**Hand-over after the visit to the solar wholesaler**

They fit hybrid solar inverters in family homes and want a stackable high-voltage home battery to go with them. Householders start with one unit and add more later. Volume is 10,000 full towers a year. It is a mid-priced product: cost matters, but it stands in view.

**What it must do**
- Full tower: at least 18 kWh stored and 10 kW at the inverter. Each step is 6 kWh at most.
- The inverter's battery port draws at 380 V and charges at 435 V. That must hold with one unit or a full tower.
- Connections are given: 6 mm² DC cables with keyed plugs, CAN on RJ45, and an M5 earth lug.

**Where it goes**
- On the floor against a wall, in halls and garages. At most 800 mm wide, 1,700 mm high, and 240 mm from wall to front.
- Skirting boards are up to 20 mm thick. Walls lean by up to 15 mm over the tower's height.
- Rooms are at 0 to 40 °C. Garages get hosed down: IP66.
- Bedrooms may be next door, so no steady noise.

**Handling and safety**
- Two people carry it in. No piece over 60 kg.
- It must survive a 20 g transport shock.
- Somebody will pull at the top edge. Allow 400 N.
- Anyone must be able to cut each unit off the DC line by hand. The live plugs must need a tool to reach.
- An electrician changes fuses with the tower standing.
- Gas from a failed cell must not come out at the front.

**Who makes it**
A maker of power electronics with presses, brakes, lasers, machining, turning, moulding, welding, powder coating, board assembly and coil winding. Its regular suppliers cast, forge, extrude, roll-form, thermoform, sinter, cut foam and film, and mould rubber.

# The design

## How many units, and how they reach 380 V

A lithium iron phosphate cell of 3.2 V and 100 Ah holds 0.32 kWh and weighs 1.99 kg. 18 kWh takes 57 cells, or 113 kg, so the tower must come apart. Three units fall short: 18 cells each is the most under 6 kWh, and gives 17.3 kWh. I take four modules of 16 cells: 5.12 kWh each, 20.5 kWh in all.

| Choice | Taken | Alternative | Why it loses |
|---|---|---|---|
| Bus voltage | A two-way isolating converter in each module, all in parallel | Cells of all modules in series | Four modules give 4 x 51.2 = 205 V, and one gives 51 V |
| Cell rows | Two rows of eight | One row of 16 | 862 mm with pads and end plates; the limit is 800 |
| Cell attitude | Terminals to the front, 118.5 mm deep | The 160 mm side front to back | 41 mm deeper: 263 mm from the wall; the limit is 240 |
| Electronics | A bay to the right of the cells | Above them | The 111 mm converter board makes the tower about 1,970 mm high; the limit is 1,700 |
| Cooling | Fins on the back | Fan | Steady noise, and a moving part in a hosed garage |

## Loads to design for

- The lowest module carries three others: 3 x 52 kg x 9.81 = 1,530 N.
- 400 N at the top edge acts 382 mm above the top module's feet. Less its own 510 N at 55 mm, that leaves 125 N m.
- Cell-side short circuit: 58.4 V over about 9.7 mOhm is 6 kA.
- Full power is 3 kW a module: 7.9 A on the bus and about 61 A from the cells, or 71 A when they are nearly empty.

## One sealed casting that is also the heat sink

The housing is a die-cast aluminium tub, open to the front. A folded steel box with a bolted-on heat sink would add a second sealed joint and a second thermal joint. The walls are 3.5 mm thick. The back is 4 mm, and 5.5 mm behind the converter. Its 28 upright fins have 0.43 m² of flank for an estimated loss of 145 W.

A 1.9 mm steel lid closes the tub with 24 M4 screws. The gasket is 3 mm high in a 2.3 mm groove, so it is squeezed by 23%. Button and light board sit in the lid, so the white front panel seals nothing. The panel's top and bottom returns are only 14 mm deep, and it comes off forwards under the next module. The 100 A cell fuse and the bus board's 12 A fuse lie behind the lid.

Each transistor has its own spring and presses on a silicone pad. Transformer and choke are potted in an aluminium cup on a gap pad. Foam and film, 3.5 mm together, keep the warm back from the cells.

## Holding cells that swell

Nine foam pads in each row are squeezed from 3 to 2 mm. Two steel straps round the end plates hold the 2 kN: 500 N in each leg over 12.7 mm² is 39 MPa. Going down to 1 mm a pad leaves 9 mm for swelling and scatter. The force then governs straps and end plates, and has to be worked out from the foam's curve. The aluminium cell links are arched so that they can follow.

Two adhesive beds bond every row to the back. At 20 g, 15.9 kg of cells load 19,500 mm² with 0.16 MPa.

## Standing, lifting and leaning

Five cast ribs above and below carry the stack. Their tips are milled 380 mm apart, which leaves 1.5 mm between skins. Two 10 mm pins locate each joint in 10.4 mm holes, and two link plates keep it from coming apart.

The feet are about 110 mm deep under a centre of mass 760 mm up, so a loose tower tips at about 4 degrees. Every module therefore has two wall ears. The top pair, 193 mm above its feet, takes the 125 N m as 650 N. That bends each ear's foot at 63 MPa; S235 yields at 235. It also pulls along the slots: 325 N / (2 x 0.15) asks for 1,080 N of preload in each M6 screw, so a torque has to be set. The ears slide to a wall 30 to 50 mm behind the fins.

The handles' grips lie above the centre of mass, so a module hangs upright. With the whole module on one 19 mm tube, 510 N x 106 mm / 4 over 337 mm³ is 40 MPa.

## Cutting off, plugging and venting

A quarter-turn knob in each right cover works a two-pole isolator. That cover hides the DC plugs and has one screw; its other fixings, like the left cover's, are snap hooks. The relief valve opens under the left cover, whose slots face sideways.

The narrower copper bars, 13 x 1.9 mm, carry 71 / 24.7 = 2.9 A/mm². A 100 A fuse that breaks 20 kA covers the 6 kA fault.

## Materials and processes for 40,000 modules a year

| Pieces | Material | Process, and what it asks |
|---|---|---|
| Housing | Aluminium A380 | Die casting with four slides; drafted walls; seal face and rib tips milled; powder coated |
| Potting cup | Aluminium A380 | Die casting, left bare |
| Lid, front panel, top blanks | Galvanised steel DX51D | Stamping; panel folded, with corner reliefs |
| Top plate | Aluminium 5052-H32 | Stamping |
| Wall ears, link plates, catches | Steel S235 | Stamping, zinc plating |
| Handles | Steel S355, S235 tube | Stamping, welding |
| Locating pins | Steel C10C | Cold heading |
| End plates | Aluminium 6063-T6 | Extrusion, milled slots |
| Straps | Stainless 304 | Strip bending, butt weld |
| Cell links, end tabs; taps; bars | Aluminium 1350; nickel; copper ETP | Stamping |
| Covers, link carriers | PC-ABS V0 | Moulding; draft, thin hook roots |
| Gear tray, bezel, knob | PA6-GF30 V0 | Moulding |
| Bobbin, choke cradle; clamps | PBT-GF30 V0; PPS-GF40 | Moulding |
| Pads, insulating sheets | Foam, silicone, PC film | Die cutting; flat outlines |
| Lid gasket | Silicone | Rubber moulding |
| Cores | Ferrite, iron powder | Pressing; ferrite fired, iron powder cured |
| Cell beds; potting | Polyurethane; epoxy | Pouring |

**Bought:** cells, transistors, fuses, fuse clips, contactor, bus relay, isolator, button, sockets and plugs, breather, relief valve, extinguisher, terminals, thermistors and screws.

## Order of assembly

1. Press each row, push on the straps, then weld links and taps.
2. Wind and pot the magnetics. Fit cup, converter, sockets and isolator in the tub.
3. Lay the base pads, pour the adhesive, set in both rows and bolt them down.
4. Fit the gear tray, boards, bars and fuse. Plug in the cells' sense leads last.
5. Close the lid, test for leaks and insulation, then add panel, knob and handles.
6. On site: stack, link, anchor, earth, plug and cover.

## Check against the brief

| Target | Verdict |
|---|---|
| 18 kWh; steps of 6 kWh at most | Met: 20.5 and 5.12 kWh |
| 10 kW at 380 V | Met on paper: 4 x 7.9 A x 380 V = 12 kW; to be tested hot |
| Charging at 435 V | Met on paper: the converter works both ways, and bus switches, fuse and filter are rated for 500 V or more; to be tested |
| Given connections | Met: keyed 40 A sockets for 6 mm² plugs, at 32 A; RJ45; M5 earth screw. The inverter's plugs do not pass the 20 mm cable hole in the top blank, so they must be fitted after the cables are threaded through it |
| One unit or a full tower | Met on paper: each module makes the bus voltage itself; to be tested once the control software is written |
| 800 x 1,700 x 240 mm | Met: 700 x 1,523 x 222 mm, with the button and the widest wall gap |
| 60 kg a piece | Met: 52 kg, estimated |
| Skirting 20 mm, lean 15 mm | Met, also together: the cover catches stand 15 mm behind the fins, so the skirting sets the gap at 35 mm. Where the wall leans away, by 13 mm at their height, the top ears need 35 + 13 = 48 mm. They reach 50 mm; ears 5 mm shorter would miss the wall by about 3 mm |
| 0 to 40 °C | To be tested; the back should rise about 45 K under the converter |
| IP66 | To be tested |
| No steady noise | Met on paper: no fan, and 100 kHz is above hearing; relays click. The software must not pulse the converter audibly at light load |
| 20 g shock | Cell bond calculated; module to be tested |
| 400 N pull | Ears calculated; wall anchors to be tested |
| Cut-off by hand; tool for the plugs | Cut-off met: knob, on an isolator for 600 V and 32 A at 435 V and 7.9 A. Plugs missed: the screw holds the cover at one corner only, and the cover is open towards the wall. A screwed guard under the cover must enclose them, towards the wall too; its room beside the handle has to be worked out, and reach tested with a finger probe |
| Fuses with the tower standing | Met: both lie behind the lid. The tower's line runs through every module, so all knobs and the inverter must be off first. Two nuts hold the 100 A fuse. The 12 A fuse lies in two clips that open towards the lid, as a soldered one would mean a new bus board |
| Gas away from the front | Missed: the valve opens to the side, but gas can leak forwards through the 0.4 mm seam between cover and panel, the 1.5 mm joint between modules, the 0.5 mm ring round the button, the panel's corner reliefs and the 3.8 mm gap between the lowest module's skin and the floor. Foam must close them from behind, as scatter and warmth can narrow the joint to 1.5 - 0.7 - 0.6 = 0.2 mm. What it can bear on there, with panel and covers still coming off, has to be worked out; leakage there and valve flow to be tested |
| Mid price | Not costed: parts and tooling have to be priced, and the buyer asked for a target |

Weak spots I accept:
- Four converters cost more than one, and about 5% of full power is lost as heat.
- The cells are bonded in, so a bad cell means a new module.
- The lid has 24 screws to undo for a fuse.

Open before release:
- The top module runs warmest; its cells' temperature at full power and 40 °C has to be worked out.
- Radio interference is untested and has to be measured, and the control software is still to be written.

## Plugs within reach, gaps to the front

The model that follows has neither the guard round the DC plugs nor the foam behind the gaps to the front. Both must be made before release.

design.py (build123d, millimetres) builds the pieces and their assembly, and ends with product, the parts list, where each made piece names the folder of its shop programs. Its other words: bodies: what moves as one, the first standing still; joins: how the copies of a body hold; joints: a tree, each at 0 in the pose drawn; holds_by: the pair that keeps a setting, or hand, or load; stops: copies that meet at the end of a range; order: each copy with the way it comes from, and how far; show: about six seconds of the product at work; stands: false if it is held, hung or bolted down; mounted: what a wall, door or bench holds; yearly: how many are made in a year; spec: the ratings, loads, sizes and flows of such a product; tools: tool points with their payload; harnesses: wires and cables with their ends, holds and runs, cut to length. Part 1 of 4:

FILE: design.py
"""Stackable high-voltage home battery: four sealed 5 kWh modules, each with 16 cells, a BMS and a 3 kW converter."""
import functools
import math

from build123d import *


# Sizes are in a module's frame: x to the right and y up from its middle, z from its back toward the front.
MODULES = 4
WIDTH, HEIGHT, DEPTH = 700, 380, 170
SEAM, JOINT = 0.4, 1.5  # between panel and cover; between two modules, whose skins scatter by 0.7 and grow by 0.6 when 30 K warmer
SKIN_Y = (HEIGHT - JOINT) / 2
CLEAR = {3: 3.4, 4: 4.5, 5: 5.5, 6: 6.6}  # clearance holes
LUG = {5: 5.3, 6: 6.4, 8: 8.4}  # holes in lugs and bars
BOARD_HOLE = {3: 3.2, 4: 4.3}
PCB, FILM = 1.6, 0.5
DRAFT, ROOT_R = 1, 0.6  # mouldings
CORNER_R = 2  # cut sheets, bars and boards

# Front panel, light bar and button
PANEL_X = 305 - SEAM / 2
SHEET, SHEET_R = 1.21, 1
PANEL_IN = DEPTH - SHEET
PANEL_RETURN = 14
TAB_Y, TAB_DEPTH, TAB_R, PANEL_R = (138, 186), 32, 3, 2
PANEL_RELIEF = (SHEET + SHEET_R, 1.5 * SHEET + SHEET_R, 0.6)  # where two folds meet: width, depth, radius
PANEL_SCREWS = [(-156, 145), (156, 145)]  # y, z on each side
LIGHT_BAR = (230, 25, 0.8)
LIGHTS, LIGHT_D = [(20 * k, 0) for k in range(5)], 3
LIGHT_X, LIGHT_HOLE = LIGHTS[2][0], LIGHT_D + 0.2
GUIDE, LIGHT_WINDOW, LID_LIGHT_D = (96, 10, 1.5), (140, 20, FILM), 5
LIGHT_BOARD, LIGHT_POSTS, STANDOFF = (154, 27), [(LIGHT_X - 60, 0), (LIGHT_X + 60, 0)], (4.2, 5)
LIGHT_PLUGS = {name: (LIGHT_X + LIGHT_BOARD[0] / 2, y) for name, y in (("BMS", -5.5), ("button", 6.5))}
BUTTON_X, BUTTON_D, BUTTON_H, PLUNGER_D = 143.5, 23, 1.8, 15
BUTTON_THREAD, BUTTON_BASE, BUTTON_DEPTH, BUTTON_TRAVEL = 19, 16, 17, 1.5
BUTTON_CORD, BUTTON_GROOVE = 1, (1.35, 0.8)  # O-ring under the head
BUTTON_HOLE, BUTTON_OPENING = BUTTON_THREAD + 0.2, BUTTON_D + 1  # 19 mm button hole in the lid; the panel only passes over the head

# Side covers
COVER_X = PANEL_X + SEAM
COVER_W, COVER_R, COVER_WALL, COVER_DRAFT = WIDTH / 2 - COVER_X, 15, 2, 0.6
VENT, VENT_PITCH, VENT_COUNT, VENT_FLARE = (4.2, 23), (7.2, 28.5), (19, 4), 12
VENT_Y, VENT_Z = 104.5, 76.5  # middle of a field
OPENING_D, OPENING_LIP, KNOB_Z = 77, 3.5, 110
NOTCH_W, NOTCH_X = 96, 340  # way for cables and link plates
HOOK, HOOK_TIP, GUSSET = (2.5, 10), 297, (10.5, 1.3, 38)
HOOK_NOSE = (4.5, 5)  # width at the tip and length of its taper
HOOK_BITE, HOOK_SHOULDER = 2.4, 1.2  # the upper hooks still catch when the cover has sagged and shrunk in a frost of -20 C; the shoulder stands beyond the barb
HOOK_PLAY, HOOK_RELEASE = 0.1, 55  # the angle at which it lets go
HOOK_NECK = (1.2, 2.5)  # a thin root leaves no sink in the face
HOOK_WINDOW = (HOOK[1], 5.5, 1)  # close on the hook's width, with room for it to bend
FRONT_HOOKS, REAR_HOOKS = [[(-y, z), (y, z)] for y, z in ((176, 149), (166, VENT_Z - 8.5 * VENT_PITCH[0]))]  # y, z; the upper ones catch upward, the lower ones downward
FRONT_WINDOWS, REAR_WINDOWS = [[(y - math.copysign(HOOK_WINDOW[1] / 2 - HOOK_PLAY, y), z) for y, z in hooks] for hooks in (FRONT_HOOKS, REAR_HOOKS)]
REAR_LIP, TONGUE_W = (326, 18), 20
CATCH_Y, CATCH_Z, CATCH_SCREWS, COVER_SCREW = (137, 173), (-15, 45), [(144, 38), (156, 38)], (148, -8)

# Housing
FIN_H, FLOOR, RIM, WALL = 25, 29, 164, 3.5
LID_T = 1.9
LID_TOP = RIM + LID_T
ROOM_X, ROOM_Y, ROOM_R, TUB_DRAFT = 285, 170, 8, 1  # half sizes at the rim
FLANGE_X, FLANGE_Y, FLANGE_T = 302, 187, 6.5
FINS = [270 - 13.5 * k for k in range(20)] + [-270 + 36 * k for k in range(8)]  # close behind the converter
SPREADER_X, SPREADER = (FINS[12] + FINS[13]) / 2, 1.5  # from here on the back is thicker, and spreads the converter's heat
FIN_ROOT, FIN_L = 3.6, 316
CAST_DRAFT, CORE_DRAFT, CAST_R = 1.5, 3, 1
RIBS, RIB_ROOT, RIB_L, RIB_Z = [130 * k for k in range(-2, 3)], 4.6, 112, 94
TOP_PLATE_T = 2.28
FOOT = TOP_PLATE_T + JOINT / 2  # the lower ribs stand out so far and keep the skin off the floor; the upper ones lie as much deeper
RIB_TOP, RIB_FOOT = HEIGHT / 2 - FOOT, HEIGHT / 2 + FOOT  # their tips are milled, and set the modules' pitch
PIN_X, PIN_D, PIN_TIP, PIN_H, PIN_THREAD, PIN_BOSS = RIBS[-1], 10, 6, 11, 10, (13, 18)
PIN_HEAD, PIN_SOCKET = [(PIN_D / 2 - 0.3, 0), (PIN_D / 2, 0.3), (PIN_D / 2, PIN_H - 5), (PIN_TIP / 2, PIN_H), (0, PIN_H)], (3, 3.5)
TOP_PLATE = (2 * PANEL_X, DEPTH - PANEL_RETURN - SEAM - FIN_H)
TOP_PLATE_Z = FIN_H + TOP_PLATE[1] / 2
GROOVE_OUT, GROOVE, GASKET = 5, (4, 2.3), (2.5, 3)  # middle line outside the room; width, height
NIB_PITCH = 95
LID_PITCH, LID_SCREW_OUT = (81, 72), 11.5
LID_SCREWS = [*[(LID_PITCH[0] * (k + 0.5), s * (ROOM_Y + LID_SCREW_OUT)) for s in (-1, 1) for k in range(-4, 4)],
              *[(s * (ROOM_X + LID_SCREW_OUT), LID_PITCH[1] * (k + 0.5)) for s in (-1, 1) for k in range(-2, 2)]]
LID_HOLES = [(CLEAR[4], LID_SCREWS), (BUTTON_HOLE, [(BUTTON_X, 0)]), (LID_LIGHT_D, LIGHTS), (STANDOFF[0], LIGHT_POSTS)]
LINER_WINDOW, WINDOW_X = (184, 28, 6), 66  # round the light board's posts and the button's nut
LINER = (2 * ROOM_X - 4, 2 * ROOM_Y - 4, ROOM_R)
TAP_DEPTH, PITCHES = {4: 11, 5: 12, 6: 13}, {4: 0.7, 5: 0.8, 6: 1}
BOSS_FLOOR_X = 287  # the larger side bosses are hollow down to the wall

# Fittings on the side walls: y, z, and the x of their seats
PAD_X, SEAT_X, LINK_X = 290, 300, 305
PORT_Y, PLUS_Z, MINUS_Z, DATA_Z = 75, 96, 128, 64
POWER_PORT, DATA_PORT = (16, 14), (20, 18)  # thread, nose
PORT_COLLAR, PORT_NOSE, PORT_THREAD, PORT_TAIL, PORT_CATCH = 5, 24, 14, 20, 12
PORT_FLATS, PORT_KEY, PORT_NUT = 6, (2.5, 12, 3), 5  # a collar's hexagon over its thread; the rib that one flat lies against
POWER_ENTRY, DATA_MOUTH = (5.6, 12), (8, 4.7, 4.5)  # in the sockets' tails: for a crimped contact on 6 mm2; JST PH, 3 pins
CABLE_X, PLUG_ARM = 321, 32
BREATHER, VALVE, VALVE_THREAD = (-PORT_Y, PLUS_Z), (0, 131), 32
HANDLE_Y, HANDLE_Z, HANDLE_PITCH = 113, 96, 72  # over the module's centre of mass, and so high that a plug comes off with R25 in its cable
HANDLE, HANDLE_T, HANDLE_R, HANDLE_DRAIN = (113, 24), 3.42, 6.5, 8
HANDLE_BOSS, HANDLE_RIB_Y = 13, (93, 146)  # the ribs run from above the sockets to below the earthing boss
GRIP, GRIP_AT, CHEEK_R = (19.05, 1.5), (25, 36), 10.5  # the tube lies above the handle's screws, 39 clear of the wall
HANDLE_CHEEK = [(HANDLE[1] / 2, 14, 5), (GRIP_AT[0] + CHEEK_R, 27, 8), (GRIP_AT[0] + CHEEK_R, GRIP_AT[1] + CHEEK_R, CHEEK_R), (15, GRIP_AT[1] + CHEEK_R, 12), (-HANDLE[1] / 2, 19, 12)]
LINK_Y, LINK_Z, LINK_W, BRACKET_T, BRACKET_R = 154, 88, 24, 1.9, 4
LINK_REACH, LINK_SLOT = HEIGHT / 2 - LINK_Y, 9
TONGUE_SEAT = LINK_X + BRACKET_T - COVER_X
BLANK, BLANK_TOE, BLANK_LIP, BLANK_R = (NOTCH_W - 2, NOTCH_X - LINK_X - SEAM), 10, 8.5, 1
GROMMET_D, GROMMET_X = 20, 324
WALL_GAP, EAR_TRAVEL = 40, 10  # air behind the fins; each ear slides so far either way to meet the wall, which skirting and lean can put 48 away
EAR, EAR_SCREWS, ANCHOR_X, ANCHOR_Y = (61, 124, 26), [(-28, 43), (28, 43)], 320.5, 49.5
EAR_SLOT, EAR_PILOT = (CLEAR[6] + 2 * EAR_TRAVEL, CLEAR[6]), 6
ANCHOR_SLOT = (17, 11)  # upright, for M8 anchors with washers
EARTH_Z, EARTH_LUG, EARTH_BARREL, EARTH_TILT = 56, 22, 3.2, 30  # both lugs lean forward, so that their link has a bow

# Isolator
KNOB_TOP, KNOB_D, KNOB_DISC, KNOB_TURN = 341, 42, 2.5, 90
POINTER, POINTER_TIP = (47, 11), 5
BEZEL, BEZEL_FLOOR, BEZEL_RIM, BEZEL_WALL, BEZEL_BLEND = (78, 78), 328, 346, 2, 1
BEZEL_SCREWS, BEZEL_POCKET, BEZEL_SEAT = [(u, v) for u in (-33.5, 33.5) for v in (-21, 21)], (17, 10), 311
KNOB_ROOM = 1.2  # the isolator leans with the wall's draft
KNOB_X = BEZEL_FLOOR + KNOB_ROOM
STEM_D, STEM_L, STOP_R, STOP, KNOB_SEAT = 13, 10, 15, (6, 2), 2
SHAFT_D, SHAFT_FLAT, SHAFT_END = 8, 3, KNOB_X + 3
ISOLATOR, ISOLATOR_SCREWS, ISOLATOR_NECK, ISOLATOR_GAP = (46, 46, 48), [(0, -16), (0, 16)], 12, 2.4
ISOLATOR_BOSS, ISOLATOR_GASKET = 8, (24, ISOLATOR[1] + 1, 3, 4)
POLE_CLAMPS, AUXILIARY_CLAMPS = ((10, 21), 8, 4.5), ((40, 45), 14, 2.5)  # screw terminals: their decks in from the wall, how far in front of the shaft, and their mouths

# The housing's side bosses (side, places, seat, thread, root diameter), ports (side, places, thread) and plain holes
HANDLE_SCREWS = [(HANDLE_Y, HANDLE_Z + s * HANDLE_PITCH / 2) for s in (-1, 1)]
SIDE_BOSSES = [
    (1, [(-LINK_Y, EARTH_Z), (LINK_Y, EARTH_Z)], LINK_X, 5, 12),
    (1, [(v, KNOB_Z + u) for u, v in BEZEL_SCREWS], BEZEL_SEAT, 4, 9.2),
    *[(side, HANDLE_SCREWS, SEAT_X, 6, HANDLE_BOSS) for side in (-1, 1)],
    *[(side, [(-LINK_Y, LINK_Z), (LINK_Y, LINK_Z), *EAR_SCREWS], LINK_X, 6, 13) for side in (-1, 1)],
    *[(side, PANEL_SCREWS, PANEL_X - SHEET, 4, 9) for side in (-1, 1)],
    *[(side, [(s * y, z) for s in (-1, 1) for y, z in CATCH_SCREWS], LINK_X, 4, 9) for side in (-1, 1)],
]
PORTS = [(-1, [BREATHER], 12), (-1, [VALVE], VALVE_THREAD)]  # gland threads M12 and M32 x 1.5
SOCKETS = [(s * PORT_Y, z, port[0]) for s in (-1, 1) for z, port in ((PLUS_Z, POWER_PORT), (MINUS_Z, POWER_PORT), (DATA_Z, DATA_PORT))]
SOCKET_HOLES = [(1, [(y, z)], thread + 0.5) for y, z, thread in SOCKETS]  # gland holes M16 and M20
ISOLATOR_HOLES = [(1, [(0, KNOB_Z)], ISOLATOR_NECK + 0.5), (1, [(v, KNOB_Z) for u, v in ISOLATOR_SCREWS], CLEAR[4])]
PINS, PIN_HOLE, PIN_MOUTH, BOARD_TAP_DEPTH = [(RIB_Z, -PIN_X), (RIB_Z, PIN_X)], (PIN_D + 0.4, 18), 14, 9.2  # z, x

# Cell stacks: two of eight 3.2 V 100 Ah cells, terminals to the front
CELLS, CELL, CELL_VOLTS = 8, (50, 160, 115.5), 3.2
PAD_FREE, PAD_T = 3, 2
POLE_Y, POLE, POLE_SEAT, CELL_VENT = 48.5, (18, 20, 3), (24, 26, 1.2), (16, 28)
PITCH = CELL[0] + PAD_T
CELL_X = [(k - (CELLS - 1) / 2) * PITCH for k in range(CELLS)]
PADS_X = [(k - CELLS / 2) * PITCH for k in range(CELLS + 1)]
CELLS_L = CELLS * PITCH - PAD_T
CELL_PAD, SIDE_SHEET, BASE_SHEET = (CELL[2] - 7.5, CELL[1] - 8, PAD_FREE), (CELLS_L, CELL[2] - 1.5, FILM), (CELLS_L, CELL[1], FILM)
BASE_PAD = (*BASE_SHEET[:2], 3)
BED_W, BED_DAM = 25, 5
CELL_BED, BEDS = (CELLS_L - 2 * BED_DAM, BED_W, BASE_PAD[2] + FILM), [(0, s * ((CELL[1] - BED_W) / 2 - BED_DAM)) for s in (1, -1)]
STACK_X, STACK_Y = -56.5, 83
CELL_Z = FLOOR + BASE_PAD[2] + FILM
SHOULDER = CELL_Z + CELL[2]
POLE_Z = SHOULDER + POLE[2]
STRAP_PLAY, BOLT_CHANNEL = 1, 7.2  # between strap and side sheet; room for the straps' stretch
END, END_Z, END_R = (14, CELL[1] + 2 * (FILM + STRAP_PLAY), 90), 46, 5
END_X, END_TOP, BOLT_Y = CELLS_L / 2 + PAD_T + END[0] / 2, END_Z + END[2], 66
STRAP_W, STRAP_T, STRAP_EDGE, STRAP_IN, STRAP_STRETCH = 15.875, 0.8, 0.3, 8, 0.2
STRAP_L, STRAPS_Z = 2 * END_X + END[0] - STRAP_STRETCH, (STRAP_IN, END[2] - STRAP_IN - STRAP_W)
BEAD, BEAD_Y, STRAP_SLOT = (0.3, 4), 41.5, 16.2
CARRIER_W, CARRIER_T, CARRIER_RIB, WELL_FLOOR = 132, 1.8, (1.3, 6), 2
BAR_T, BAR_W, CELL_LINK, LINK_ARCH, LINK_CROWN, SIGHT_D = 1.9, 13, (76, 24), 3.2, 7, 3
END_TAB_REACH, END_TAB_ARCH, END_TAB_TOE, END_TAB_HEEL = END_X - CELL_X[-1], 17, 8, 17  # from the seat to the pole and to the arch; beyond seat and pole
BAR_Z = POLE_Z + BAR_T
CELL_LINKS = [(x, POLE_Y if k % 2 == 0 else -POLE_Y) for k, x in enumerate(PADS_X[1:-1])]
SENSE_BOARD, SENSE_PEGS, SENSE_RAIL = (408, 56), [(PADS_X[1], 0), (PADS_X[-2], 0)], 22
TAP, TAP_R, TAP_X, TAP_Y = (6, 20, 0.3), 1, 13, 32
TAPS = [(x + TAP_X, math.copysign(TAP_Y, y)) for x, y in CELL_LINKS] + [(s * (CELL_X[-1] - TAP_X), -TAP_Y) for s in (-1, 1)]
THERMISTORS = [(x - TAP_X, TAP_Y) for x, y in (CELL_LINKS[0], CELL_LINKS[-1])]  # at the warm and the cool end
STACK_BOLTS = [(STACK_X + a * END_X, b * STACK_Y + c * BOLT_Y) for b in (1, -1) for a in (-1, 1) for c in (-1, 1)]
OUT_X, OUT_Y, JUMPER_X = STACK_X + END_X, STACK_Y - POLE_Y, STACK_X - END_X  # the stacks' bolted terminals
INSERT_D, INSERT_L, INSERT_FLANGE, WASHER = 8.2, 10, (12, 1.2), 1.3
CARRIER_BOSS, WELL_D, WELL_HOLE = 14, 10, 5.5  # play for the stack's length

# Converter
CONVERTER, CONVERTER_AT = (111, 254), (224.5, 35)
FET, FET_LEG, FET_LEG_Y, FET_HOLE, FET_GAP = (16, 21, 5), 5.45, 14, 1.6, 1.3  # TO-247, clear of the board
BRIDGE_X, BRIDGES_Y, FET_PITCH, CLAMP_PITCH = CONVERTER_AT[0], (-50, 70), 20, 100  # low- and high-voltage bridge
FETS = [(BRIDGE_X + FET_PITCH * (k - 1.5), y) for y in BRIDGES_Y for k in range(4)]
THERMAL_PAD, PAD_SQUEEZE, PEDESTAL = (84, 32, 0.8), 0.1, FLOOR + 1
FET_Z = PEDESTAL + THERMAL_PAD[2] - PAD_SQUEEZE
CONVERTER_Z = FET_Z + FET[2] + FET_GAP
CONVERTER_TOP = CONVERTER_Z + PCB
CONVERTER_SCREWS = [(BRIDGE_X + s * CLAMP_PITCH / 2, y) for y in BRIDGES_Y for s in (-1, 1)]
CLAMP, CLAMP_FOOT, CLAMP_RIB = (CLAMP_PITCH + 11, 14, 2.5), (9, 3), (1.8, 11.5)
CLAMP_TOP = CONVERTER_TOP + CLAMP_FOOT[1] + CLAMP[2]
SPRING_D, SPRING_WIRE, SPRING_COILS, SPRING_FREE, SPRING_L, SPRING_HOLE = 7, 1, 6, 18, 12, 7.6  # 45 N on each transistor
PRIMARY_POSTS, PRIMARY_LUG = [(BRIDGE_X + s * 20, -66) for s in (-1, 1)], (14.5, 3, 20)  # a lug's reach, palm and height
PRIMARY_BARREL = (10, 7, 15)  # lug for 25 mm2, which the 18 mm2 of litz fill
TANK_PLUG, OUT_PLUG = (216, 103), (226, 148.5)  # their first pins
CONTROL_PLUG, RELAY_PLUG, PROBE_PLUG = (185, 7), (252, 29), (235, 30)
FILTER_CHOKE, FILTER_CHOKE_AT = (31, 21, 34), (203, OUT_PLUG[1])
FILTER_PINS, FILTER_HOLE = [(x, y) for x in (-12.5, 12.5) for y in (-7.5, 7.5)], 1.6
SPACERS, SPACER_L = [(x, y) for y in (-84, 153) for x in (177, 255)], 70
CORE, CORE_LEG, CORE_WINDOW = (59.8, 31), 21.65, (44.7, 22.1)  # ETD 59, one half
CORE_GAP = 0.2  # off each middle leg: keeps an uneven drive from saturating the core
BOBBIN_BORE, BOBBIN_TUBE, BOBBIN_D, BOBBIN_L, BOBBIN_CHEEK = 22.4, 25.2, 43.2, 43.7, 1.3  # ETD 59 bobbin
SECONDARY_D, BARRIER_D, PRIMARY_D, MARGIN = 32.4, 33.2, 42.6, 3.2  # from the inside outward; the wrap ends flush with the cheeks
WINDING_L, STRANDS, SECONDARY_STRANDS = BOBBIN_L - 2 * (BOBBIN_CHEEK + MARGIN), 288, 270
LEAD_OUT, PRIMARY_BAND = 8, (8.4, 4.6)  # the way out for the secondary's two sleeved ends, and the primary's litz
PRIMARY_ENDS = [(s * 8, s * (WINDING_L - PRIMARY_BAND[0]) / 2) for s in (-1, 1)]  # beside the coil's axis and along it
PRIMARY_TURNS, SECONDARY_TURNS, CHOKE_TURNS, SWITCHING_HZ, PRIMARY_AMPS = 3, 23, 34, 100000, 75  # full power from empty cells
CHOKE_CORE, CHOKE_BUILD, CHOKE_GAP, CHOKE_CLEAR = (40, 24, 14.5), 4, 3, 3
CHOKE_R = CHOKE_CORE[0] / 2 + CHOKE_BUILD
CRADLE, CRADLE_WALL, CRADLE_SPAN = (28.5, 51.5), 1.6, 36
CUP, CUP_AT, CUP_NOTCH, CUP_WALL, CUP_R, CUP_EAR = (96, 70, 55.5), (231, -130), (29, 12), 2, 5, (20, 11, 4)
CUP_SCREWS, CUP_SPACER_L, POT_TOP, CUP_PAD_T = [(176.5, -102), (271, -159.5)], 45, CUP[2] - 1.5, 2
CUP_Z = CONVERTER_Z + CUP_SPACER_L + CUP_EAR[2] - CUP[2]
LEDGE, LEDGES_X = (56, 3), (-24, 28)  # under the core's outer legs
TRANSFORMER, CHOKE = (216, CUP_AT[1], CUP_Z + 25), (261.25, -124, CUP_Z + CUP_WALL + CHOKE_CLEAR + CHOKE_R)
SECONDARY_ENDS = [(TRANSFORMER[0] + s * LEAD_OUT / 4, TRANSFORMER[1] - WINDING_L / 2, TRANSFORMER[2] + (BOBBIN_TUBE + SECONDARY_D) / 4) for s in (-1, 1)]
CHOKE_ENDS = [(CHOKE[0] - CHOKE_CORE[2] / 2 - CHOKE_BUILD, CHOKE[1] + side, CHOKE[2] + 15.5) for side in (-5, 5)]  # on the face toward the transformer
PROBE, PROBE_ANGLE = (3, 8), math.radians(25)  # the thermistor lies on the wrap
PROBE_AT = (TRANSFORMER[0] + (BOBBIN_D + PROBE[0]) / 2 * math.sin(PROBE_ANGLE), TRANSFORMER[1] + PROBE[1], TRANSFORMER[2] + (BOBBIN_D + PROBE[0]) / 2 * math.cos(PROBE_ANGLE))
PROBE_END = (PROBE_AT[0], PROBE_AT[1] + PROBE[1] / 2, PROBE_AT[2])
PRIMARY_STARTS = [(TRANSFORMER[0] + aside, TRANSFORMER[1] - along, TRANSFORMER[2] + math.sqrt((PRIMARY_D / 2) ** 2 - aside ** 2)) for aside, along in PRIMARY_ENDS]
LEAD_EXITS = {lead: (x, y, CUP_Z + POT_TOP - 2) for lead, x, y in (("tank", 241, -106), ("probe", 219, -104))}
TANK_PAIR_D, PRIMARY_RISE, LEAD_RISE = 5, (60, 50), 45  # the leads rise aslant out of the potting, and so pass under the tray

# Gear tray, switchgear and BMS
TRAY, TRAY_X, TRAY_T, TRAY_RIB = (92, 324), 216, 2.5, (1.8, 7)
TRAY_NOTCH_X, TRAY_NOTCH_W = 196, 49
TRAY_RIBS, TRAY_SPINE, TRAY_WEB = (-130, -100, -55, 63, 117, 140), 7, (1.5, 6)
TRAY_Z = CONVERTER_TOP + SPACER_L
TRAY_TOP = TRAY_Z + TRAY_T
SHUNT_PITCH, SHUNT_W, SHUNT_T = 52, 15, 2
SHUNT_HEADER, SHUNT_MOUTH = (14, 6), (6.4, 4.4, 3)  # JST GH, 4 pins
GEAR_X = OUT_X + SHUNT_PITCH
CONTACTOR, CONTACTOR_PITCH, CONTACTOR_EARS, CONTACTOR_FOOT = (30, 42, 38), 22, 42, 2.5
CONTACTOR_Y = OUT_Y + CONTACTOR_PITCH / 2
CONTACTOR_SCREWS = [(GEAR_X + s * CONTACTOR_EARS / 2, CONTACTOR_Y) for s in (-1, 1)]
COIL_OUTLET = (GEAR_X - CONTACTOR[0] / 2, CONTACTOR_Y - 14, TRAY_TOP + 9)  # where the contactor's two leads come out
FUSE_PITCH, FUSE_Y, FUSE_T, FUSE_BODY = 50.8, 90, 1.5, (28, 20, 20)  # strip fuse 50.8
FUSE_POSTS, SHUNT_POST = [(GEAR_X + s * FUSE_PITCH / 2, FUSE_Y) for s in (-1, 1)], (GEAR_X, -OUT_Y)
HOLDER, HOLDER_EARS, HOLDER_FOOT, STUD_L, FUSE_NUT = (70, 24, 28), 34, 2.5, 14, (1.8, 6.8)
HOLDER_TOP = TRAY_TOP + HOLDER[2]
HOLDER_SCREWS = [(GEAR_X, FUSE_Y + s * HOLDER_EARS / 2) for s in (-1, 1)]
JUMPER = [(0, -OUT_Y), (0, OUT_Y)]  # a bar's middle line
PLUS_BAR, CONTACTOR_BAR = [[(0, 0), (post - x, 0), (post - x, FUSE_Y - y)] for (post, _), (x, y) in zip(FUSE_POSTS, ((OUT_X, OUT_Y), (GEAR_X, OUT_Y + CONTACTOR_PITCH)))]
FUSE_BAR_W, FUSE_BAR_FOOT, FUSE_BAR_STEP = 17, 14, BAR_Z - HOLDER_TOP
TERMINAL, TERMINAL_Y, TERMINAL_PINS, TERMINAL_HOLE, DROP_Y = (12, 12, 10), 10, 8, 1.9, 22.5
TERMINAL_TOP, BOARD_POSTS = CONVERTER_TOP + TERMINAL[2], [(GEAR_X, TERMINAL_Y), (GEAR_X, -TERMINAL_Y), *PRIMARY_POSTS]
BMS, BMS_AT, BMS_Z = (80, 104), (211, -106), TRAY_TOP + 8
BMS_HOLES = [(x, y) for x in (-35, 35) for y in (-47, 47)]
BMS_SCREWS = [(BMS_AT[0] + x, BMS_AT[1] + y) for x, y in BMS_HOLES]
BMS_PLUGS = {"upper stack": (-34, 23), "lower stack": (-34, -13), "light": (-24, 46), "coil": (-11, 46), "shunt": (1, 46), "converter": (19, 46),
             "upper data": (35, 33), "lower data": (35, 20)}
BUS_BOARD, BUS_BOARD_AT = (102, 57), (221, 133.5)
BUS_HOLES = [(-46, -24), (-46, 10), (6, 8.5), (25, 24), (35, -6)]  # three stand round the relay
BUS_SCREWS = [(BUS_BOARD_AT[0] + x, BUS_BOARD_AT[1] + y) for x, y in BUS_HOLES]
BUS_PLUGS = {"converter": (44, 16.5), "isolator": (44, -1), "control": (-46, -1), "knob": (-41, -13)}
RELAY, RELAY_X, RELAY_ROWS, RELAY_PIN, RELAY_HOLE = (35.5, 52.5, 41), -17, 17.7, (0.8, 2.8), 3.2  # Omron G7L-2A-X
RELAY_PINS = [(s * RELAY_ROWS / 2, y) for s, row in ((-1, (-18.4, 18.4)), (1, (-18.4, -7.2, 7.2, 18.4))) for y in row]  # coil, then contacts
BUS_FUSE, BUS_FUSE_AT, BUS_FUSE_Z = (10.3, 38), (24, -20), 6  # diameter and length; its middle on the bus board, and its axis above it
BUS_CLIP, BUS_CLIPS = (7, 0.8, 2), [(BUS_FUSE_AT[0] + s * 14, BUS_FUSE_AT[1]) for s in (-1, 1)]  # width, thickness, and reach beyond the fuse's axis
BUS_CLIP_PINS = [(0, -2.5), (0, 2.5)]
EXTINGUISHER, EXTINGUISHER_AT = (68, 32, 18), (-127, 140)  # y, z on the right wall

# Tie points and ways for the wiring
TIE_BRIDGE, TIE_BAR, TIE_EYE, SHUT_OFF = (9, 3.5, 4), 1.6, (5, 4.8), 3.5  # moulded over a window, for ties to 3.6 wide
TRAY_TIES = {"stack top": (176, 14, 90), "stack foot": (176, -32, 90), "coil": (184, -8, 90), "control": (190, -24, 90), "isolator": (256, 81, 90),
             "relay": (244, 50, 90), "lane right": (231, 72, 0), "lane left": (184, 72, 0)}  # x, y, and the bundle's angle to x
TRAY_SLOT = (8, 11)  # lets the relay's lead up; open to the notch, so that no plug is threaded
CARRIER_TIES = [(s * (END_X + 3), -15, 90) for s in (-1, 1)]
CLAMP_TIES = [(FET_PITCH * k, 0, 90) for k in (-1, 0, 1)]  # between the springs
CLAMP_BRIDGE = (CLAMP[1] - 2 * CLAMP_RIB[0], TIE_BRIDGE[1], CLAMP_RIB[1] + TIE_BRIDGE[2])  # lifts the leads 5 clear of the capacitors
TIE_MOUNT, MOUNT_BASE, MOUNT_EYE = (12.5, 12.5, 3.4), 1, (3.2, 1.4)
LID_TIES, WALL_TIE = {"button": (170, -13.5, 0), "loop": (186, -64, 90)}, (0, DATA_Z)  # x, y, angle; y, z

CUT = Mode.SUBTRACT
ON = (Align.CENTER, Align.CENTER, Align.MIN)
MIDDLE = [(0, 0)]


# ---------------------------------------------------------------- sketches and features
def tan(angle):
    return math.tan(math.radians(angle))


def forward(angle):
    """Up, and leaning by this angle toward the front."""
    return 0, math.cos(math.radians(angle)), math.sin(math.radians(angle))


def discs(d, z=0, at=MIDDLE, plane=Plane.XY):
    with BuildSketch(plane.offset(z)) as s:
        with Locations(*at):
            Circle(d / 2)
    return s.sketch


def rects(w, h, r=0, z=0, at=MIDDLE, plane=Plane.XY):
    with BuildSketch(plane.offset(z)) as s:
        with Locations(*at):
            RectangleRounded(w, h, r) if r else Rectangle(w, h)
    return s.sketch


def slots(length, width, z=0, at=MIDDLE, plane=Plane.XY, angle=0):
    with BuildSketch(plane.offset(z)) as s:
        with Locations(*at):
            SlotOverall(length, width, rotation=angle)
    return s.sketch


def hexagon(flats, z=0):
    with BuildSketch(Plane.XY.offset(z)) as s:
        RegularPolygon(flats / 2, 6, major_radius=False)
    return s.sketch


def profile(corners, plane=Plane.XY):
    """An outline through corners (u, v) or (u, v, radius)."""
    if sum(a[0] * b[1] - a[1] * b[0] for a, b in zip(corners, corners[1:] + corners[:1])) < 0:
        corners = corners[::-1]
    with BuildSketch(plane) as s:
        Polygon(*[c[:2] for c in corners], align=None)
        for u, v, radius in (c for c in corners if len(c) == 3):
            fillet(s.vertices().sort_by_distance((u, v, 0))[0], radius)
    return s.sketch


def strip_sides(line, t, r):
    """The corners of the right and left side of a strip of thickness t along a middle line, with inside radius r at each bend."""
    points = [Vector(*p) for p in line]
    ways = [(b - a).normalized() for a, b in zip(points, points[1:])]
    sides = {-1: [], 1: []}
    for point, before, after in zip(points, ways[:1] + ways, ways + ways[-1:]):
        across = Vector(0, 0, 1).cross(before + after) * (t / 2 / (1 + before.dot(after)))
        turn = before.cross(after).Z
        for side, corners in sides.items():
            c = point + across * side
            corners.append((c.X, c.Y, r if turn * side > 0 else r + t) if abs(turn) > 1e-6 else (c.X, c.Y))
    return sides[-1], sides[1]


def strip(line, t, r, plane=Plane.XY):
    one_side, other = strip_sides(line, t, r)
    return profile(one_side + other[::-1], plane)


def drafted(sketch, height, angle=DRAFT, mode=Mode.ADD):
    """Extrudes a sketch, upward or (negative) downward, narrowing by the draft angle."""
    return extrude([f if height > 0 else -f for f in sketch.faces()], abs(height), taper=angle, mode=mode)


def hollow(sketch, height):
    """What a core leaves free in a moulding: drafted, and rounded at its floor."""
    with BuildPart() as p:
        drafted(sketch, height)
        fillet(p.edges().group_by(Axis.Z)[-1 if height > 0 else 0], ROOT_R)
    return p.part


def roots(part, point):
    """The edges where bosses and ribs stand on the face nearest to a point."""
    face = min(part.faces().filter_by(GeomType.PLANE).sort_by(SortBy.AREA)[-14:], key=lambda f: f.distance_to(point))
    return [edge for wire in face.inner_wires() for edge in wire.edges()]


def near(part, points, reach):
    """The edges whose middles lie within reach of one of the points."""
    return part.edges().filter_by(lambda e: min(math.dist(e.center(), point) for point in points) < reach)


def turned(ties, z=0):
    return [Pos(x, y, z) * Rot(0, 0, angle) for x, y, angle in ties]


def tie_bridges(ties, t, size=TIE_BRIDGE):
    """Stands a block on a plate of thickness t at each tie point; its eye leaves a bridge of it."""
    return drafted(rects(*size[:2], ROOT_R, t, turned(ties)), size[2])


def tie_eyes(ties, t, height=TIE_BRIDGE[2]):
    """The window in the plate and the way under the bridge, which one core pin forms."""
    top = t + height - TIE_BAR
    with BuildPart() as p:
        drafted(rects(*[size + 2 * top * tan(SHUT_OFF) for size in TIE_EYE], at=turned(ties)), top, SHUT_OFF)
    return p.part


# ---------------------------------------------------------------- housing, lid and seals
def lean(z):
    """How far the housing's walls stand inside their place at the rim."""
    return (RIM - z) * tan(TUB_DRAFT)


def tub_outline(z, out=0):
    out -= lean(z)
    return rects(2 * (ROOM_X + out), 2 * (ROOM_Y + out), ROOM_R + out, z)


def tub_room(top):
    with BuildPart() as p:
        drafted(tub_outline(top), FLOOR - top, TUB_DRAFT)
        fillet(p.edges().group_by(Axis.Z)[0], 2)
    return p.part


def stacking_ribs(y, boss):
    """Five ribs, the outer ones blended into the bosses of the locating pins."""
    with BuildSketch(Plane.ZX.offset(y)) as s:
        add(slots(RIB_L, RIB_ROOT, at=[(RIB_Z, x) for x in RIBS]))
        add(discs(boss, at=PINS))
        fillet(s.vertices().filter_by(lambda v: abs(v.X - RIB_Z) < boss), 2 * CAST_R)
    return s.sketch


def handle_seats(side, root_x):
    """A handle's two bosses, each blended into an upright rib. The handle bears on the ribs' crests, and their sloping ends spread the grip's leverage over the wall."""
    (low, high), crest = HANDLE_RIB_Y, HANDLE[1] / 2
    flank = [(ROOM_X, low - CAST_R), (PAD_X, low - CAST_R), (SEAT_X, HANDLE_Y - crest), (SEAT_X, HANDLE_Y + crest), (PAD_X, high + CAST_R), (ROOM_X, high + CAST_R)]
    with BuildSketch(Plane.YZ.offset(side * root_x)) as s:
        add(slots(high - low, RIB_ROOT, at=[((low + high) / 2, z) for y, z in HANDLE_SCREWS]))
        add(discs(HANDLE_BOSS, at=HANDLE_SCREWS))
        fillet(s.vertices().filter_by(lambda v: abs(v.X - HANDLE_Y) < HANDLE_BOSS), 2 * CAST_R)
    with BuildPart() as p:
        drafted(s.sketch, side * (SEAT_X - root_x), CAST_DRAFT)
        extrude(profile([(side * x, y) for x, y in flank]), DEPTH, mode=Mode.INTERSECT)
    return p.part

@functools.cache
def housing_body():
    """Die-cast tub before machining: the core forms the room, the cavity the fins, and four slides the walls"""
    root_x, root_y = ROOM_X + 0.5, ROOM_Y + 0.5  # within the walls
    back, ramp = FIN_H - SPREADER, 2 * CAST_R
    with BuildPart() as p:
        drafted(tub_outline(RIM, WALL), back - RIM, TUB_DRAFT)
        extrude(profile([(-WIDTH, 0), (WIDTH, 0), (WIDTH, back), (SPREADER_X + ramp, back, 6), (SPREADER_X - ramp, FIN_H, 6), (-WIDTH, FIN_H)], Plane.XZ), HEIGHT, both=True, mode=CUT)
        fillet(p.edges().filter_by_position(Axis.Z, 0, FIN_H + 0.1).filter_by(lambda e: abs(e.center().Y) > 1 or abs(e.center().X) > ROOM_X), 4)
        # Lid flange, thicker toward the wall
        edge = rects(2 * FLANGE_X, 2 * FLANGE_Y, ROOM_R, RIM - FLANGE_T)
        extrude(edge, FLANGE_T)
        loft([edge, tub_outline(RIM - FLANGE_T - 0.8, WALL / 2)], ruled=True)
        fillet(p.edges().filter_by_position(Axis.Z, RIM - FLANGE_T - 0.8, RIM - FLANGE_T - 0.6), 2 * CAST_R)
        # Cooling fins
        drafted(slots(FIN_L, FIN_ROOT, FIN_H, [(x, 0) for x in FINS], angle=90), -FIN_H, CAST_DRAFT)
        # Stacking ribs: the lower ones are the feet, and stand on the upper ones of the module below
        for side, tip, boss in zip((1, -1), (RIB_TOP, RIB_FOOT), PIN_BOSS):
            drafted(stacking_ribs(side * root_y, boss), side * (tip - root_y), CAST_DRAFT)
        # Bosses and pads on the side walls
        for side, at, seat, thread, root in SIDE_BOSSES:
            if at == HANDLE_SCREWS:
                add(handle_seats(side, root_x))
            else:
                drafted(discs(root, side * root_x, at, Plane.YZ), side * (seat - root_x), CAST_DRAFT)
        for side, at, thread in PORTS:
            drafted(discs(thread + 10, side * root_x, at, Plane.YZ), side * (PAD_X - root_x), CORE_DRAFT)
        for y, z, thread in SOCKETS:
            drafted(rects(thread + 14, thread + 10, 6, root_x, [(y - math.copysign(2, y), z)], Plane.YZ), PAD_X - root_x, CORE_DRAFT)
        drafted(slots(46, 22, root_x, [(0, KNOB_Z)], Plane.YZ), PAD_X - root_x, CORE_DRAFT)
        walls = [(0, 0, FIN_H), (ROOM_X - 8, 0, back)] + [(s * PAD_X, 0, DEPTH / 2) for s in (-1, 1)] + [(0, s * FLANGE_Y, DEPTH / 2) for s in (-1, 1)]
        fillet([e for point in walls for e in roots(p.part, point)], CAST_R)
        # A rib beside each socket sets the way that its plug points
        for y, z, thread in SOCKETS:
            aside = (thread + PORT_FLATS + PORT_KEY[0]) / 2 + 0.1
            drafted(rects(*PORT_KEY[:2], CAST_R, PAD_X, [(y - math.copysign(aside, y), z)], Plane.YZ), PORT_KEY[2], CORE_DRAFT)
        # The room, with seats for stacks, converter, magnetics and transistors
        add(tub_room(RIM), mode=CUT)
        drafted(discs(13.4, FLOOR, STACK_BOLTS), END_Z - FLOOR, CORE_DRAFT)
        drafted(discs(9.6, FLOOR, CONVERTER_SCREWS + SPACERS + CUP_SCREWS), CONVERTER_Z - FLOOR, CORE_DRAFT + 1)
        drafted(rects(THERMAL_PAD[0] + 1, THERMAL_PAD[1] + 1, 2, FLOOR, [(BRIDGE_X, y) for y in BRIDGES_Y]), PEDESTAL - FLOOR, 10)
        fillet(roots(p.part, (0, 0, FLOOR)), CAST_R)
    return p.part


def boss_depth(seat, thread):
    return seat - BOSS_FLOOR_X if thread > 4 else TAP_DEPTH[thread]


def make_housing():
    with BuildPart() as p:
        add(housing_body())
        add(seal_ring(*GROOVE).moved(Pos(0, 0, RIM - GROOVE[1])), mode=CUT)
        extrude(discs(4, RIM, LID_SCREWS), -FLANGE_T - 1, mode=CUT)
        extrude(discs(6, END_Z, STACK_BOLTS), -TAP_DEPTH[6], mode=CUT)
        extrude(discs(4, CONVERTER_Z, CONVERTER_SCREWS + SPACERS + CUP_SCREWS), -BOARD_TAP_DEPTH, mode=CUT)
        for side, at, seat, thread, root in SIDE_BOSSES:
            extrude(discs(thread, side * seat, at, Plane.YZ), -side * TAP_DEPTH[thread], mode=CUT)
            if boss_depth(seat, thread) > TAP_DEPTH[thread]:
                extrude(discs(thread - PITCHES[thread], side * seat, at, Plane.YZ), -side * boss_depth(seat, thread), mode=CUT)
        for side, at, d in PORTS + SOCKET_HOLES + ISOLATOR_HOLES:
            extrude(discs(d, side * PAD_X, at, Plane.YZ), -side * 9, mode=CUT)
        extrude(discs(6, RIB_TOP, PINS, Plane.ZX), -TAP_DEPTH[6], mode=CUT)
        extrude(discs(PIN_HOLE[0], -RIB_FOOT, PINS, Plane.ZX), PIN_HOLE[1], mode=CUT)
        drafted(discs(PIN_MOUTH, -RIB_FOOT, PINS, Plane.ZX), PIN_MOUTH / 4, 45, CUT)
    return p.part


def seal_ring(width, height):
    with BuildPart() as p:
        for out, mode in ((GROOVE_OUT + width / 2, Mode.ADD), (GROOVE_OUT - width / 2, CUT)):
            extrude(rects(2 * (ROOM_X + out), 2 * (ROOM_Y + out), ROOM_R + out), height, mode=mode)
    return p.part


def make_lid_gasket():
    """Silicone of 40 Shore A, drawn free; the lid squeezes it by 23% at the screws and 21% between them. Nibs keep it in its groove while the lid is off"""
    x, y = ROOM_X + GROOVE_OUT, ROOM_Y + GROOVE_OUT
    nibs = [(NIB_PITCH * (k + 0.5), s * y) for s in (-1, 1) for k in range(-3, 3)] + [(s * x, NIB_PITCH * (k + 0.5)) for s in (-1, 1) for k in range(-2, 2)]
    with BuildPart() as p:
        add(seal_ring(*GASKET))
        fillet(p.edges().group_by(Axis.Z)[0] + p.edges().group_by(Axis.Z)[-1], 0.7)
        extrude(discs(GROOVE[0] + 0.2, GASKET[1] / 2, nibs), 0.6, both=True)
    return p.part


def make_lid():
    """It carries the button and the light board, so that the module is tight without its panel"""
    with BuildPart() as p:
        extrude(rects(2 * FLANGE_X, 2 * FLANGE_Y, ROOM_R), LID_T)
        for d, at in LID_HOLES:
            extrude(discs(d, at=at), LID_T, mode=CUT)
    return p.part


def make_lid_liner():
    """Insulates the lid from links and terminals"""
    with BuildPart() as p:
        extrude(rects(*LINER), FILM)
        extrude(rects(*LINER_WINDOW, at=[(WINDOW_X, 0)]), FILM, mode=CUT)
    return p.part


def make_light_window():
    """A clear self-adhesive overlay seals the lid's holes for the lights and their posts"""
    return flat_sheet(*LIGHT_WINDOW)


# ---------------------------------------------------------------- skin
def make_front_panel():
    """Its returns are short, so that it comes off forward with the tower standing. Its face is z = 0."""
    mid, (relief_w, relief_d, relief_r) = SHEET / 2, PANEL_RELIEF
    top, bottom, edge = SKIN_Y - mid, mid - SKIN_Y, PANEL_X - mid
    with BuildPart() as p:
        extrude(strip([(top, -PANEL_RETURN), (top, -mid), (bottom, -mid), (bottom, -PANEL_RETURN)], SHEET, SHEET_R, Plane.YZ), PANEL_X, both=True)
        fillet(p.edges().filter_by(Axis.Y).filter_by_position(Axis.Z, -PANEL_RETURN - 1, 1 - PANEL_RETURN), PANEL_R)
        extrude(rects(2 * relief_d, 2 * relief_w, relief_r, at=[(0, -PANEL_X), (0, PANEL_X)], plane=Plane.ZX), HEIGHT, both=True, mode=CUT)
        for s in (-1, 1):
            extrude(strip([(s * (edge - 5), -mid), (s * edge, -mid), (s * edge, -TAB_DEPTH)], SHEET, SHEET_R, Plane.XZ), TAB_Y[1], both=True)
        extrude(rects(2 * TAB_Y[0], 2 * TAB_DEPTH, TAB_R, at=[(0, -PANEL_RETURN - TAB_DEPTH)], plane=Plane.YZ), PANEL_X, both=True, mode=CUT)
        fillet(p.edges().filter_by(Axis.X).filter_by_position(Axis.Z, -TAB_DEPTH - 1, 1 - TAB_DEPTH), PANEL_R)
        extrude(discs(CLEAR[4], at=[(y, z - DEPTH) for y, z in PANEL_SCREWS], plane=Plane.YZ), PANEL_X, both=True, mode=CUT)
        extrude(rects(*HOOK_WINDOW[1::-1], HOOK_WINDOW[2], at=[(y, z - DEPTH) for y, z in FRONT_WINDOWS], plane=Plane.YZ), PANEL_X, both=True, mode=CUT)
        extrude(discs(BUTTON_OPENING, at=[(BUTTON_X, 0)]), -SHEET, mode=CUT)
        extrude(discs(LIGHT_HOLE, at=LIGHTS), -SHEET, mode=CUT)
    return p.part


def make_top_plate():
    """Lies on the ribs of the uppermost module, flush with its panel"""
    with BuildPart() as p:
        extrude(rects(*TOP_PLATE, CORNER_R), TOP_PLATE_T)
        extrude(discs(CLEAR[6], at=[(x, TOP_PLATE_Z - z) for z, x in PINS]), TOP_PLATE_T, mode=CUT)
    return p.part


def make_light_bar():
    with BuildPart() as p:
        extrude(slots(*LIGHT_BAR[:2]), LIGHT_BAR[2])
        extrude(discs(LIGHT_D, at=LIGHTS), LIGHT_BAR[2], mode=CUT)
    return p.part


def make_light_guide():
    """Five pins on a strip that is stuck to the back of the panel."""
    with BuildPart() as p:
        drafted(rects(*GUIDE[:2], 2), -GUIDE[2])
        drafted(discs(LIGHT_D - 0.2, at=[(x - LIGHT_X, y) for x, y in LIGHTS]), SHEET + LIGHT_BAR[2])
    return p.part


# Pieces on a side wall are built with z outward, y up and x toward the wall behind the tower.
def cover_form(inset):
    """The cover's outer body, or with an inset the room in it, which is open at the rear."""
    top = COVER_W - inset
    slope, half, front = top * tan(COVER_DRAFT), SKIN_Y - inset, inset - DEPTH
    with BuildPart() as p:
        extrude(profile([(front, 0), (inset - slope, 0), (inset, top), (front + slope, top, COVER_R - inset)], Plane.XZ), HEIGHT, both=True)
        extrude(profile([(-half, 0), (half, 0), (half - slope, top), (slope - half, top)], Plane.YZ), 2 * DEPTH, both=True, mode=Mode.INTERSECT)
        if inset:
            ends = p.faces().sort_by(Axis.Y)
            fillet([e for e in ends[0].edges() + ends[-1].edges() if e.center().Z > 1 and e.center().X < 0], ROOT_R)
    return p.part


def hook_outline(width):
    """A hook or its gusset, seen along the way that it catches."""
    under, tip = COVER_W - COVER_WALL, HOOK_TIP - COVER_X
    root, shoulder, end = (width / 2 - (under - z) * tan(COVER_DRAFT) for z in (under, tip + HOOK_NOSE[1], tip))
    side = [(root, under), *([(shoulder, tip + HOOK_NOSE[1]), (HOOK_NOSE[0] / 2, tip)] if width > HOOK_NOSE[0] else [(end, tip)])]
    return profile([(s * y, z) for s in (1, -1) for y, z in side[::s]], Plane.YZ)


def cover_hook(catch_x, t):
    """Catches toward +x in a sheet of thickness t. The tip leads in both ways, the shoulder seats on the sheet, and the barb lets go at a pull of about 21 N in front and 11 N behind"""
    under, tip, low = COVER_W - COVER_WALL, HOOK_TIP - COVER_X, catch_x - COVER_X
    barb, neck, back = HOOK_BITE + HOOK_PLAY, HOOK_NECK[0] - HOOK[0], (under - tip) * tan(COVER_DRAFT) - HOOK[0]
    crest, shoulder = low - barb / tan(HOOK_RELEASE), barb + HOOK_SHOULDER
    arm = [(-HOOK[0], under), (back, tip), (back / 2, tip), (barb, crest - 0.4), (barb, crest), (0, low), (0, low + t), (shoulder, low + t), (shoulder, low + t + 1),
           (0, low + t + 5), (0, under - 2 * HOOK_NECK[1]), (neck, under - HOOK_NECK[1], HOOK_NECK[0]), (neck, under)]
    gusset = [(-GUSSET[0], under), (back, under - GUSSET[2]), (back, under)]
    with BuildPart() as p:
        for corners, width in ((arm, HOOK[1]), (gusset, GUSSET[1])):
            with BuildPart():
                extrude(profile(corners, Plane.XZ), width, both=True)
                extrude(hook_outline(width), GUSSET[0], both=True, mode=Mode.INTERSECT)
    return p.part


def rear_outline(y, width, low):
    """A wall on the cover's rear edge, seen from behind; it narrows by the draft."""
    end = width / 2 - (COVER_W - low) * tan(DRAFT)
    return profile([(y - end, low), (y + end, low), (y + width / 2, COVER_W), (y - width / 2, COVER_W)], Plane.YZ)


@functools.cache
def make_left_cover():
    """Vented shell with a hook and seat at each corner. A lip stiffens the rear edge; the fingers reach behind it to pull the cover off."""
    under = COVER_W - COVER_WALL
    with BuildPart() as lip:
        extrude(profile([(-COVER_WALL, under), (under * tan(COVER_DRAFT) - COVER_WALL, 0), (1, 0), (1, under)], Plane.XZ), HEIGHT, both=True)
        extrude(rear_outline(0, REAR_LIP[0], under - REAR_LIP[1]), 2 * COVER_WALL, both=True, mode=Mode.INTERSECT)
        add(cover_form(0), mode=Mode.INTERSECT)
    with BuildPart() as vent:  # wider on the inside
        drafted(rects(*[size + 2 * COVER_WALL * tan(VENT_FLARE) for size in VENT]), COVER_WALL, VENT_FLARE)
    with BuildPart() as p:
        add(cover_form(0))
        add(cover_form(COVER_WALL), mode=CUT)
        extrude(profile([(-LINK_Z + s * (NOTCH_W / 2 - h * tan(DRAFT)), h) for s, h in ((-1, 0), (1, 0), (1, NOTCH_X - COVER_X), (-1, NOTCH_X - COVER_X))], Plane.XZ),
                HEIGHT, both=True, mode=CUT)
        add(lip.part)
        for hooks, catch_x, t in ((FRONT_HOOKS, PANEL_X - SHEET, SHEET), (REAR_HOOKS, LINK_X, BRACKET_T)):
            with Locations(*[Pos(-z, y) * Rot(0, 0, math.copysign(90, y)) for y, z in hooks]):
                add(cover_hook(catch_x, t))
        with Locations((-VENT_Z, -VENT_Y, under), (-VENT_Z, VENT_Y, under)):
            with GridLocations(*VENT_PITCH, *VENT_COUNT):
                add(vent.part, mode=CUT)
    return p.part


def make_right_cover():
    """The same shell with the opening for the knob. It hides the DC plugs, and a tongue is screwed down behind the module; that holds one corner only, so the plugs still need a guard."""
    at, (y, z) = [(-KNOB_Z, 0)], COVER_SCREW
    under, seat, toe = COVER_W - COVER_WALL, TONGUE_SEAT, -CATCH_Z[0]
    heel = (under - seat) * tan(COVER_DRAFT)
    with BuildPart() as tongue:
        extrude(profile([(-COVER_WALL, under), (heel - COVER_WALL, seat), (toe, seat), (toe, seat + COVER_WALL), (heel, seat + COVER_WALL, 2 * ROOT_R),
                         (-COVER_WALL * tan(COVER_DRAFT), under)], Plane.XZ), HEIGHT, both=True)
        extrude(rear_outline(y, TONGUE_W, seat), toe, both=True, mode=Mode.INTERSECT)
        extrude(discs(CLEAR[5], seat, [(-z, y)]), COVER_WALL, mode=CUT)
    with BuildPart() as p:
        add(make_left_cover())
        add(tongue.part)
        drafted(discs(OPENING_D + 3, COVER_W - COVER_WALL, at), COVER_WALL - OPENING_LIP, 3)
        fillet(p.edges().filter_by(GeomType.CIRCLE).sort_by(SortBy.RADIUS)[-1], ROOT_R)
        drafted(discs(OPENING_D, COVER_W, at), -OPENING_LIP - 1, mode=CUT)
    return p.part


def make_top_blank():
    """Closes the cable notch of the uppermost covers; the inverter's cables come in by the right one's grommet"""
    (width, reach), mid, top = BLANK, SHEET / 2, SKIN_Y - LINK_Y
    side = [(LINK_W / 2, -BLANK_TOE), (LINK_W / 2, top - BLANK_LIP), (width / 2, top - BLANK_LIP), (width / 2, top + BLANK_LIP)]
    with BuildPart() as p:
        extrude(strip([(-BLANK_TOE, mid), (top - mid, mid), (top - mid, reach)], SHEET, SHEET_R, Plane.YZ), width, both=True)
        extrude(profile([(s * x, y, BLANK_R) for s in (1, -1) for x, y in side[::s]]), reach, mode=Mode.INTERSECT)
        fillet(p.edges().filter_by(Axis.Y).group_by(Axis.Z)[-1], BLANK_R)
        extrude(discs(CLEAR[6]), SHEET, mode=CUT)
        extrude(discs(GROMMET_D, top, [(GROMMET_X - LINK_X, 0)], Plane.ZX), -SHEET, mode=CUT)
    return p.part


def make_switch_bezel():
    """Black well behind the cover's opening. Four screw pockets run up its walls; a slot in its floor stops the knob."""
    height, rim, wall = BEZEL_FLOOR - BEZEL_SEAT, BEZEL_RIM - BEZEL_SEAT, BEZEL_WALL
    with BuildPart() as p:
        for out, mode in ((wall, Mode.ADD), (0, CUT)):
            with BuildPart(mode=mode) as form:
                drafted(rects(BEZEL[0] + 2 * out, BEZEL[1] + 2 * out, 4 + out, rim), height - out - rim)
                fillet(form.edges().group_by(Axis.Z)[0], 1 + out)
                add(hollow(slots(BEZEL_POCKET[0] + 2 * out, BEZEL_POCKET[1] + 2 * out, rim, BEZEL_SCREWS), wall - out - rim))
        fillet(near(p.part, [(u, v, height - wall) for u, v in BEZEL_SCREWS], BEZEL_POCKET[1]).filter_by_position(Axis.Z, height - wall - 0.01, height - wall + 0.01), ROOT_R)
        mouths = [(u - math.copysign(BEZEL_POCKET[0] / 2, u), v, height) for u, v in BEZEL_SCREWS]
        fillet([p.edges().sort_by_distance(at)[0] for at in mouths], BEZEL_BLEND)  # the blend runs on round each pocket and up the wall
        extrude(discs(CLEAR[4], at=BEZEL_SCREWS), wall, mode=CUT)
        extrude(discs(STEM_D + 2 * KNOB_ROOM, height), -wall, mode=CUT)
        with BuildSketch(Plane.XY.offset(height)):
            Circle(STOP_R + STOP[1] / 2 + KNOB_ROOM)
            Circle(STOP_R - STOP[1] / 2 - KNOB_ROOM, mode=CUT)
            with Locations((-STOP[0] / 2, STOP[0] / 2)):
                Rectangle(KNOB_D, KNOB_D, align=(Align.MIN, Align.MAX), mode=Mode.INTERSECT)
        extrude(amount=-wall, mode=CUT)
    return p.part


def shaft_section(z, play=0):
    with BuildSketch(Plane.XY.offset(z)) as s:
        Circle((SHAFT_D - play) / 2)
        with Locations((SHAFT_FLAT - play / 2, 0)):
            Rectangle(SHAFT_D, SHAFT_D, align=(Align.MIN, Align.CENTER), mode=CUT)
    return s.sketch
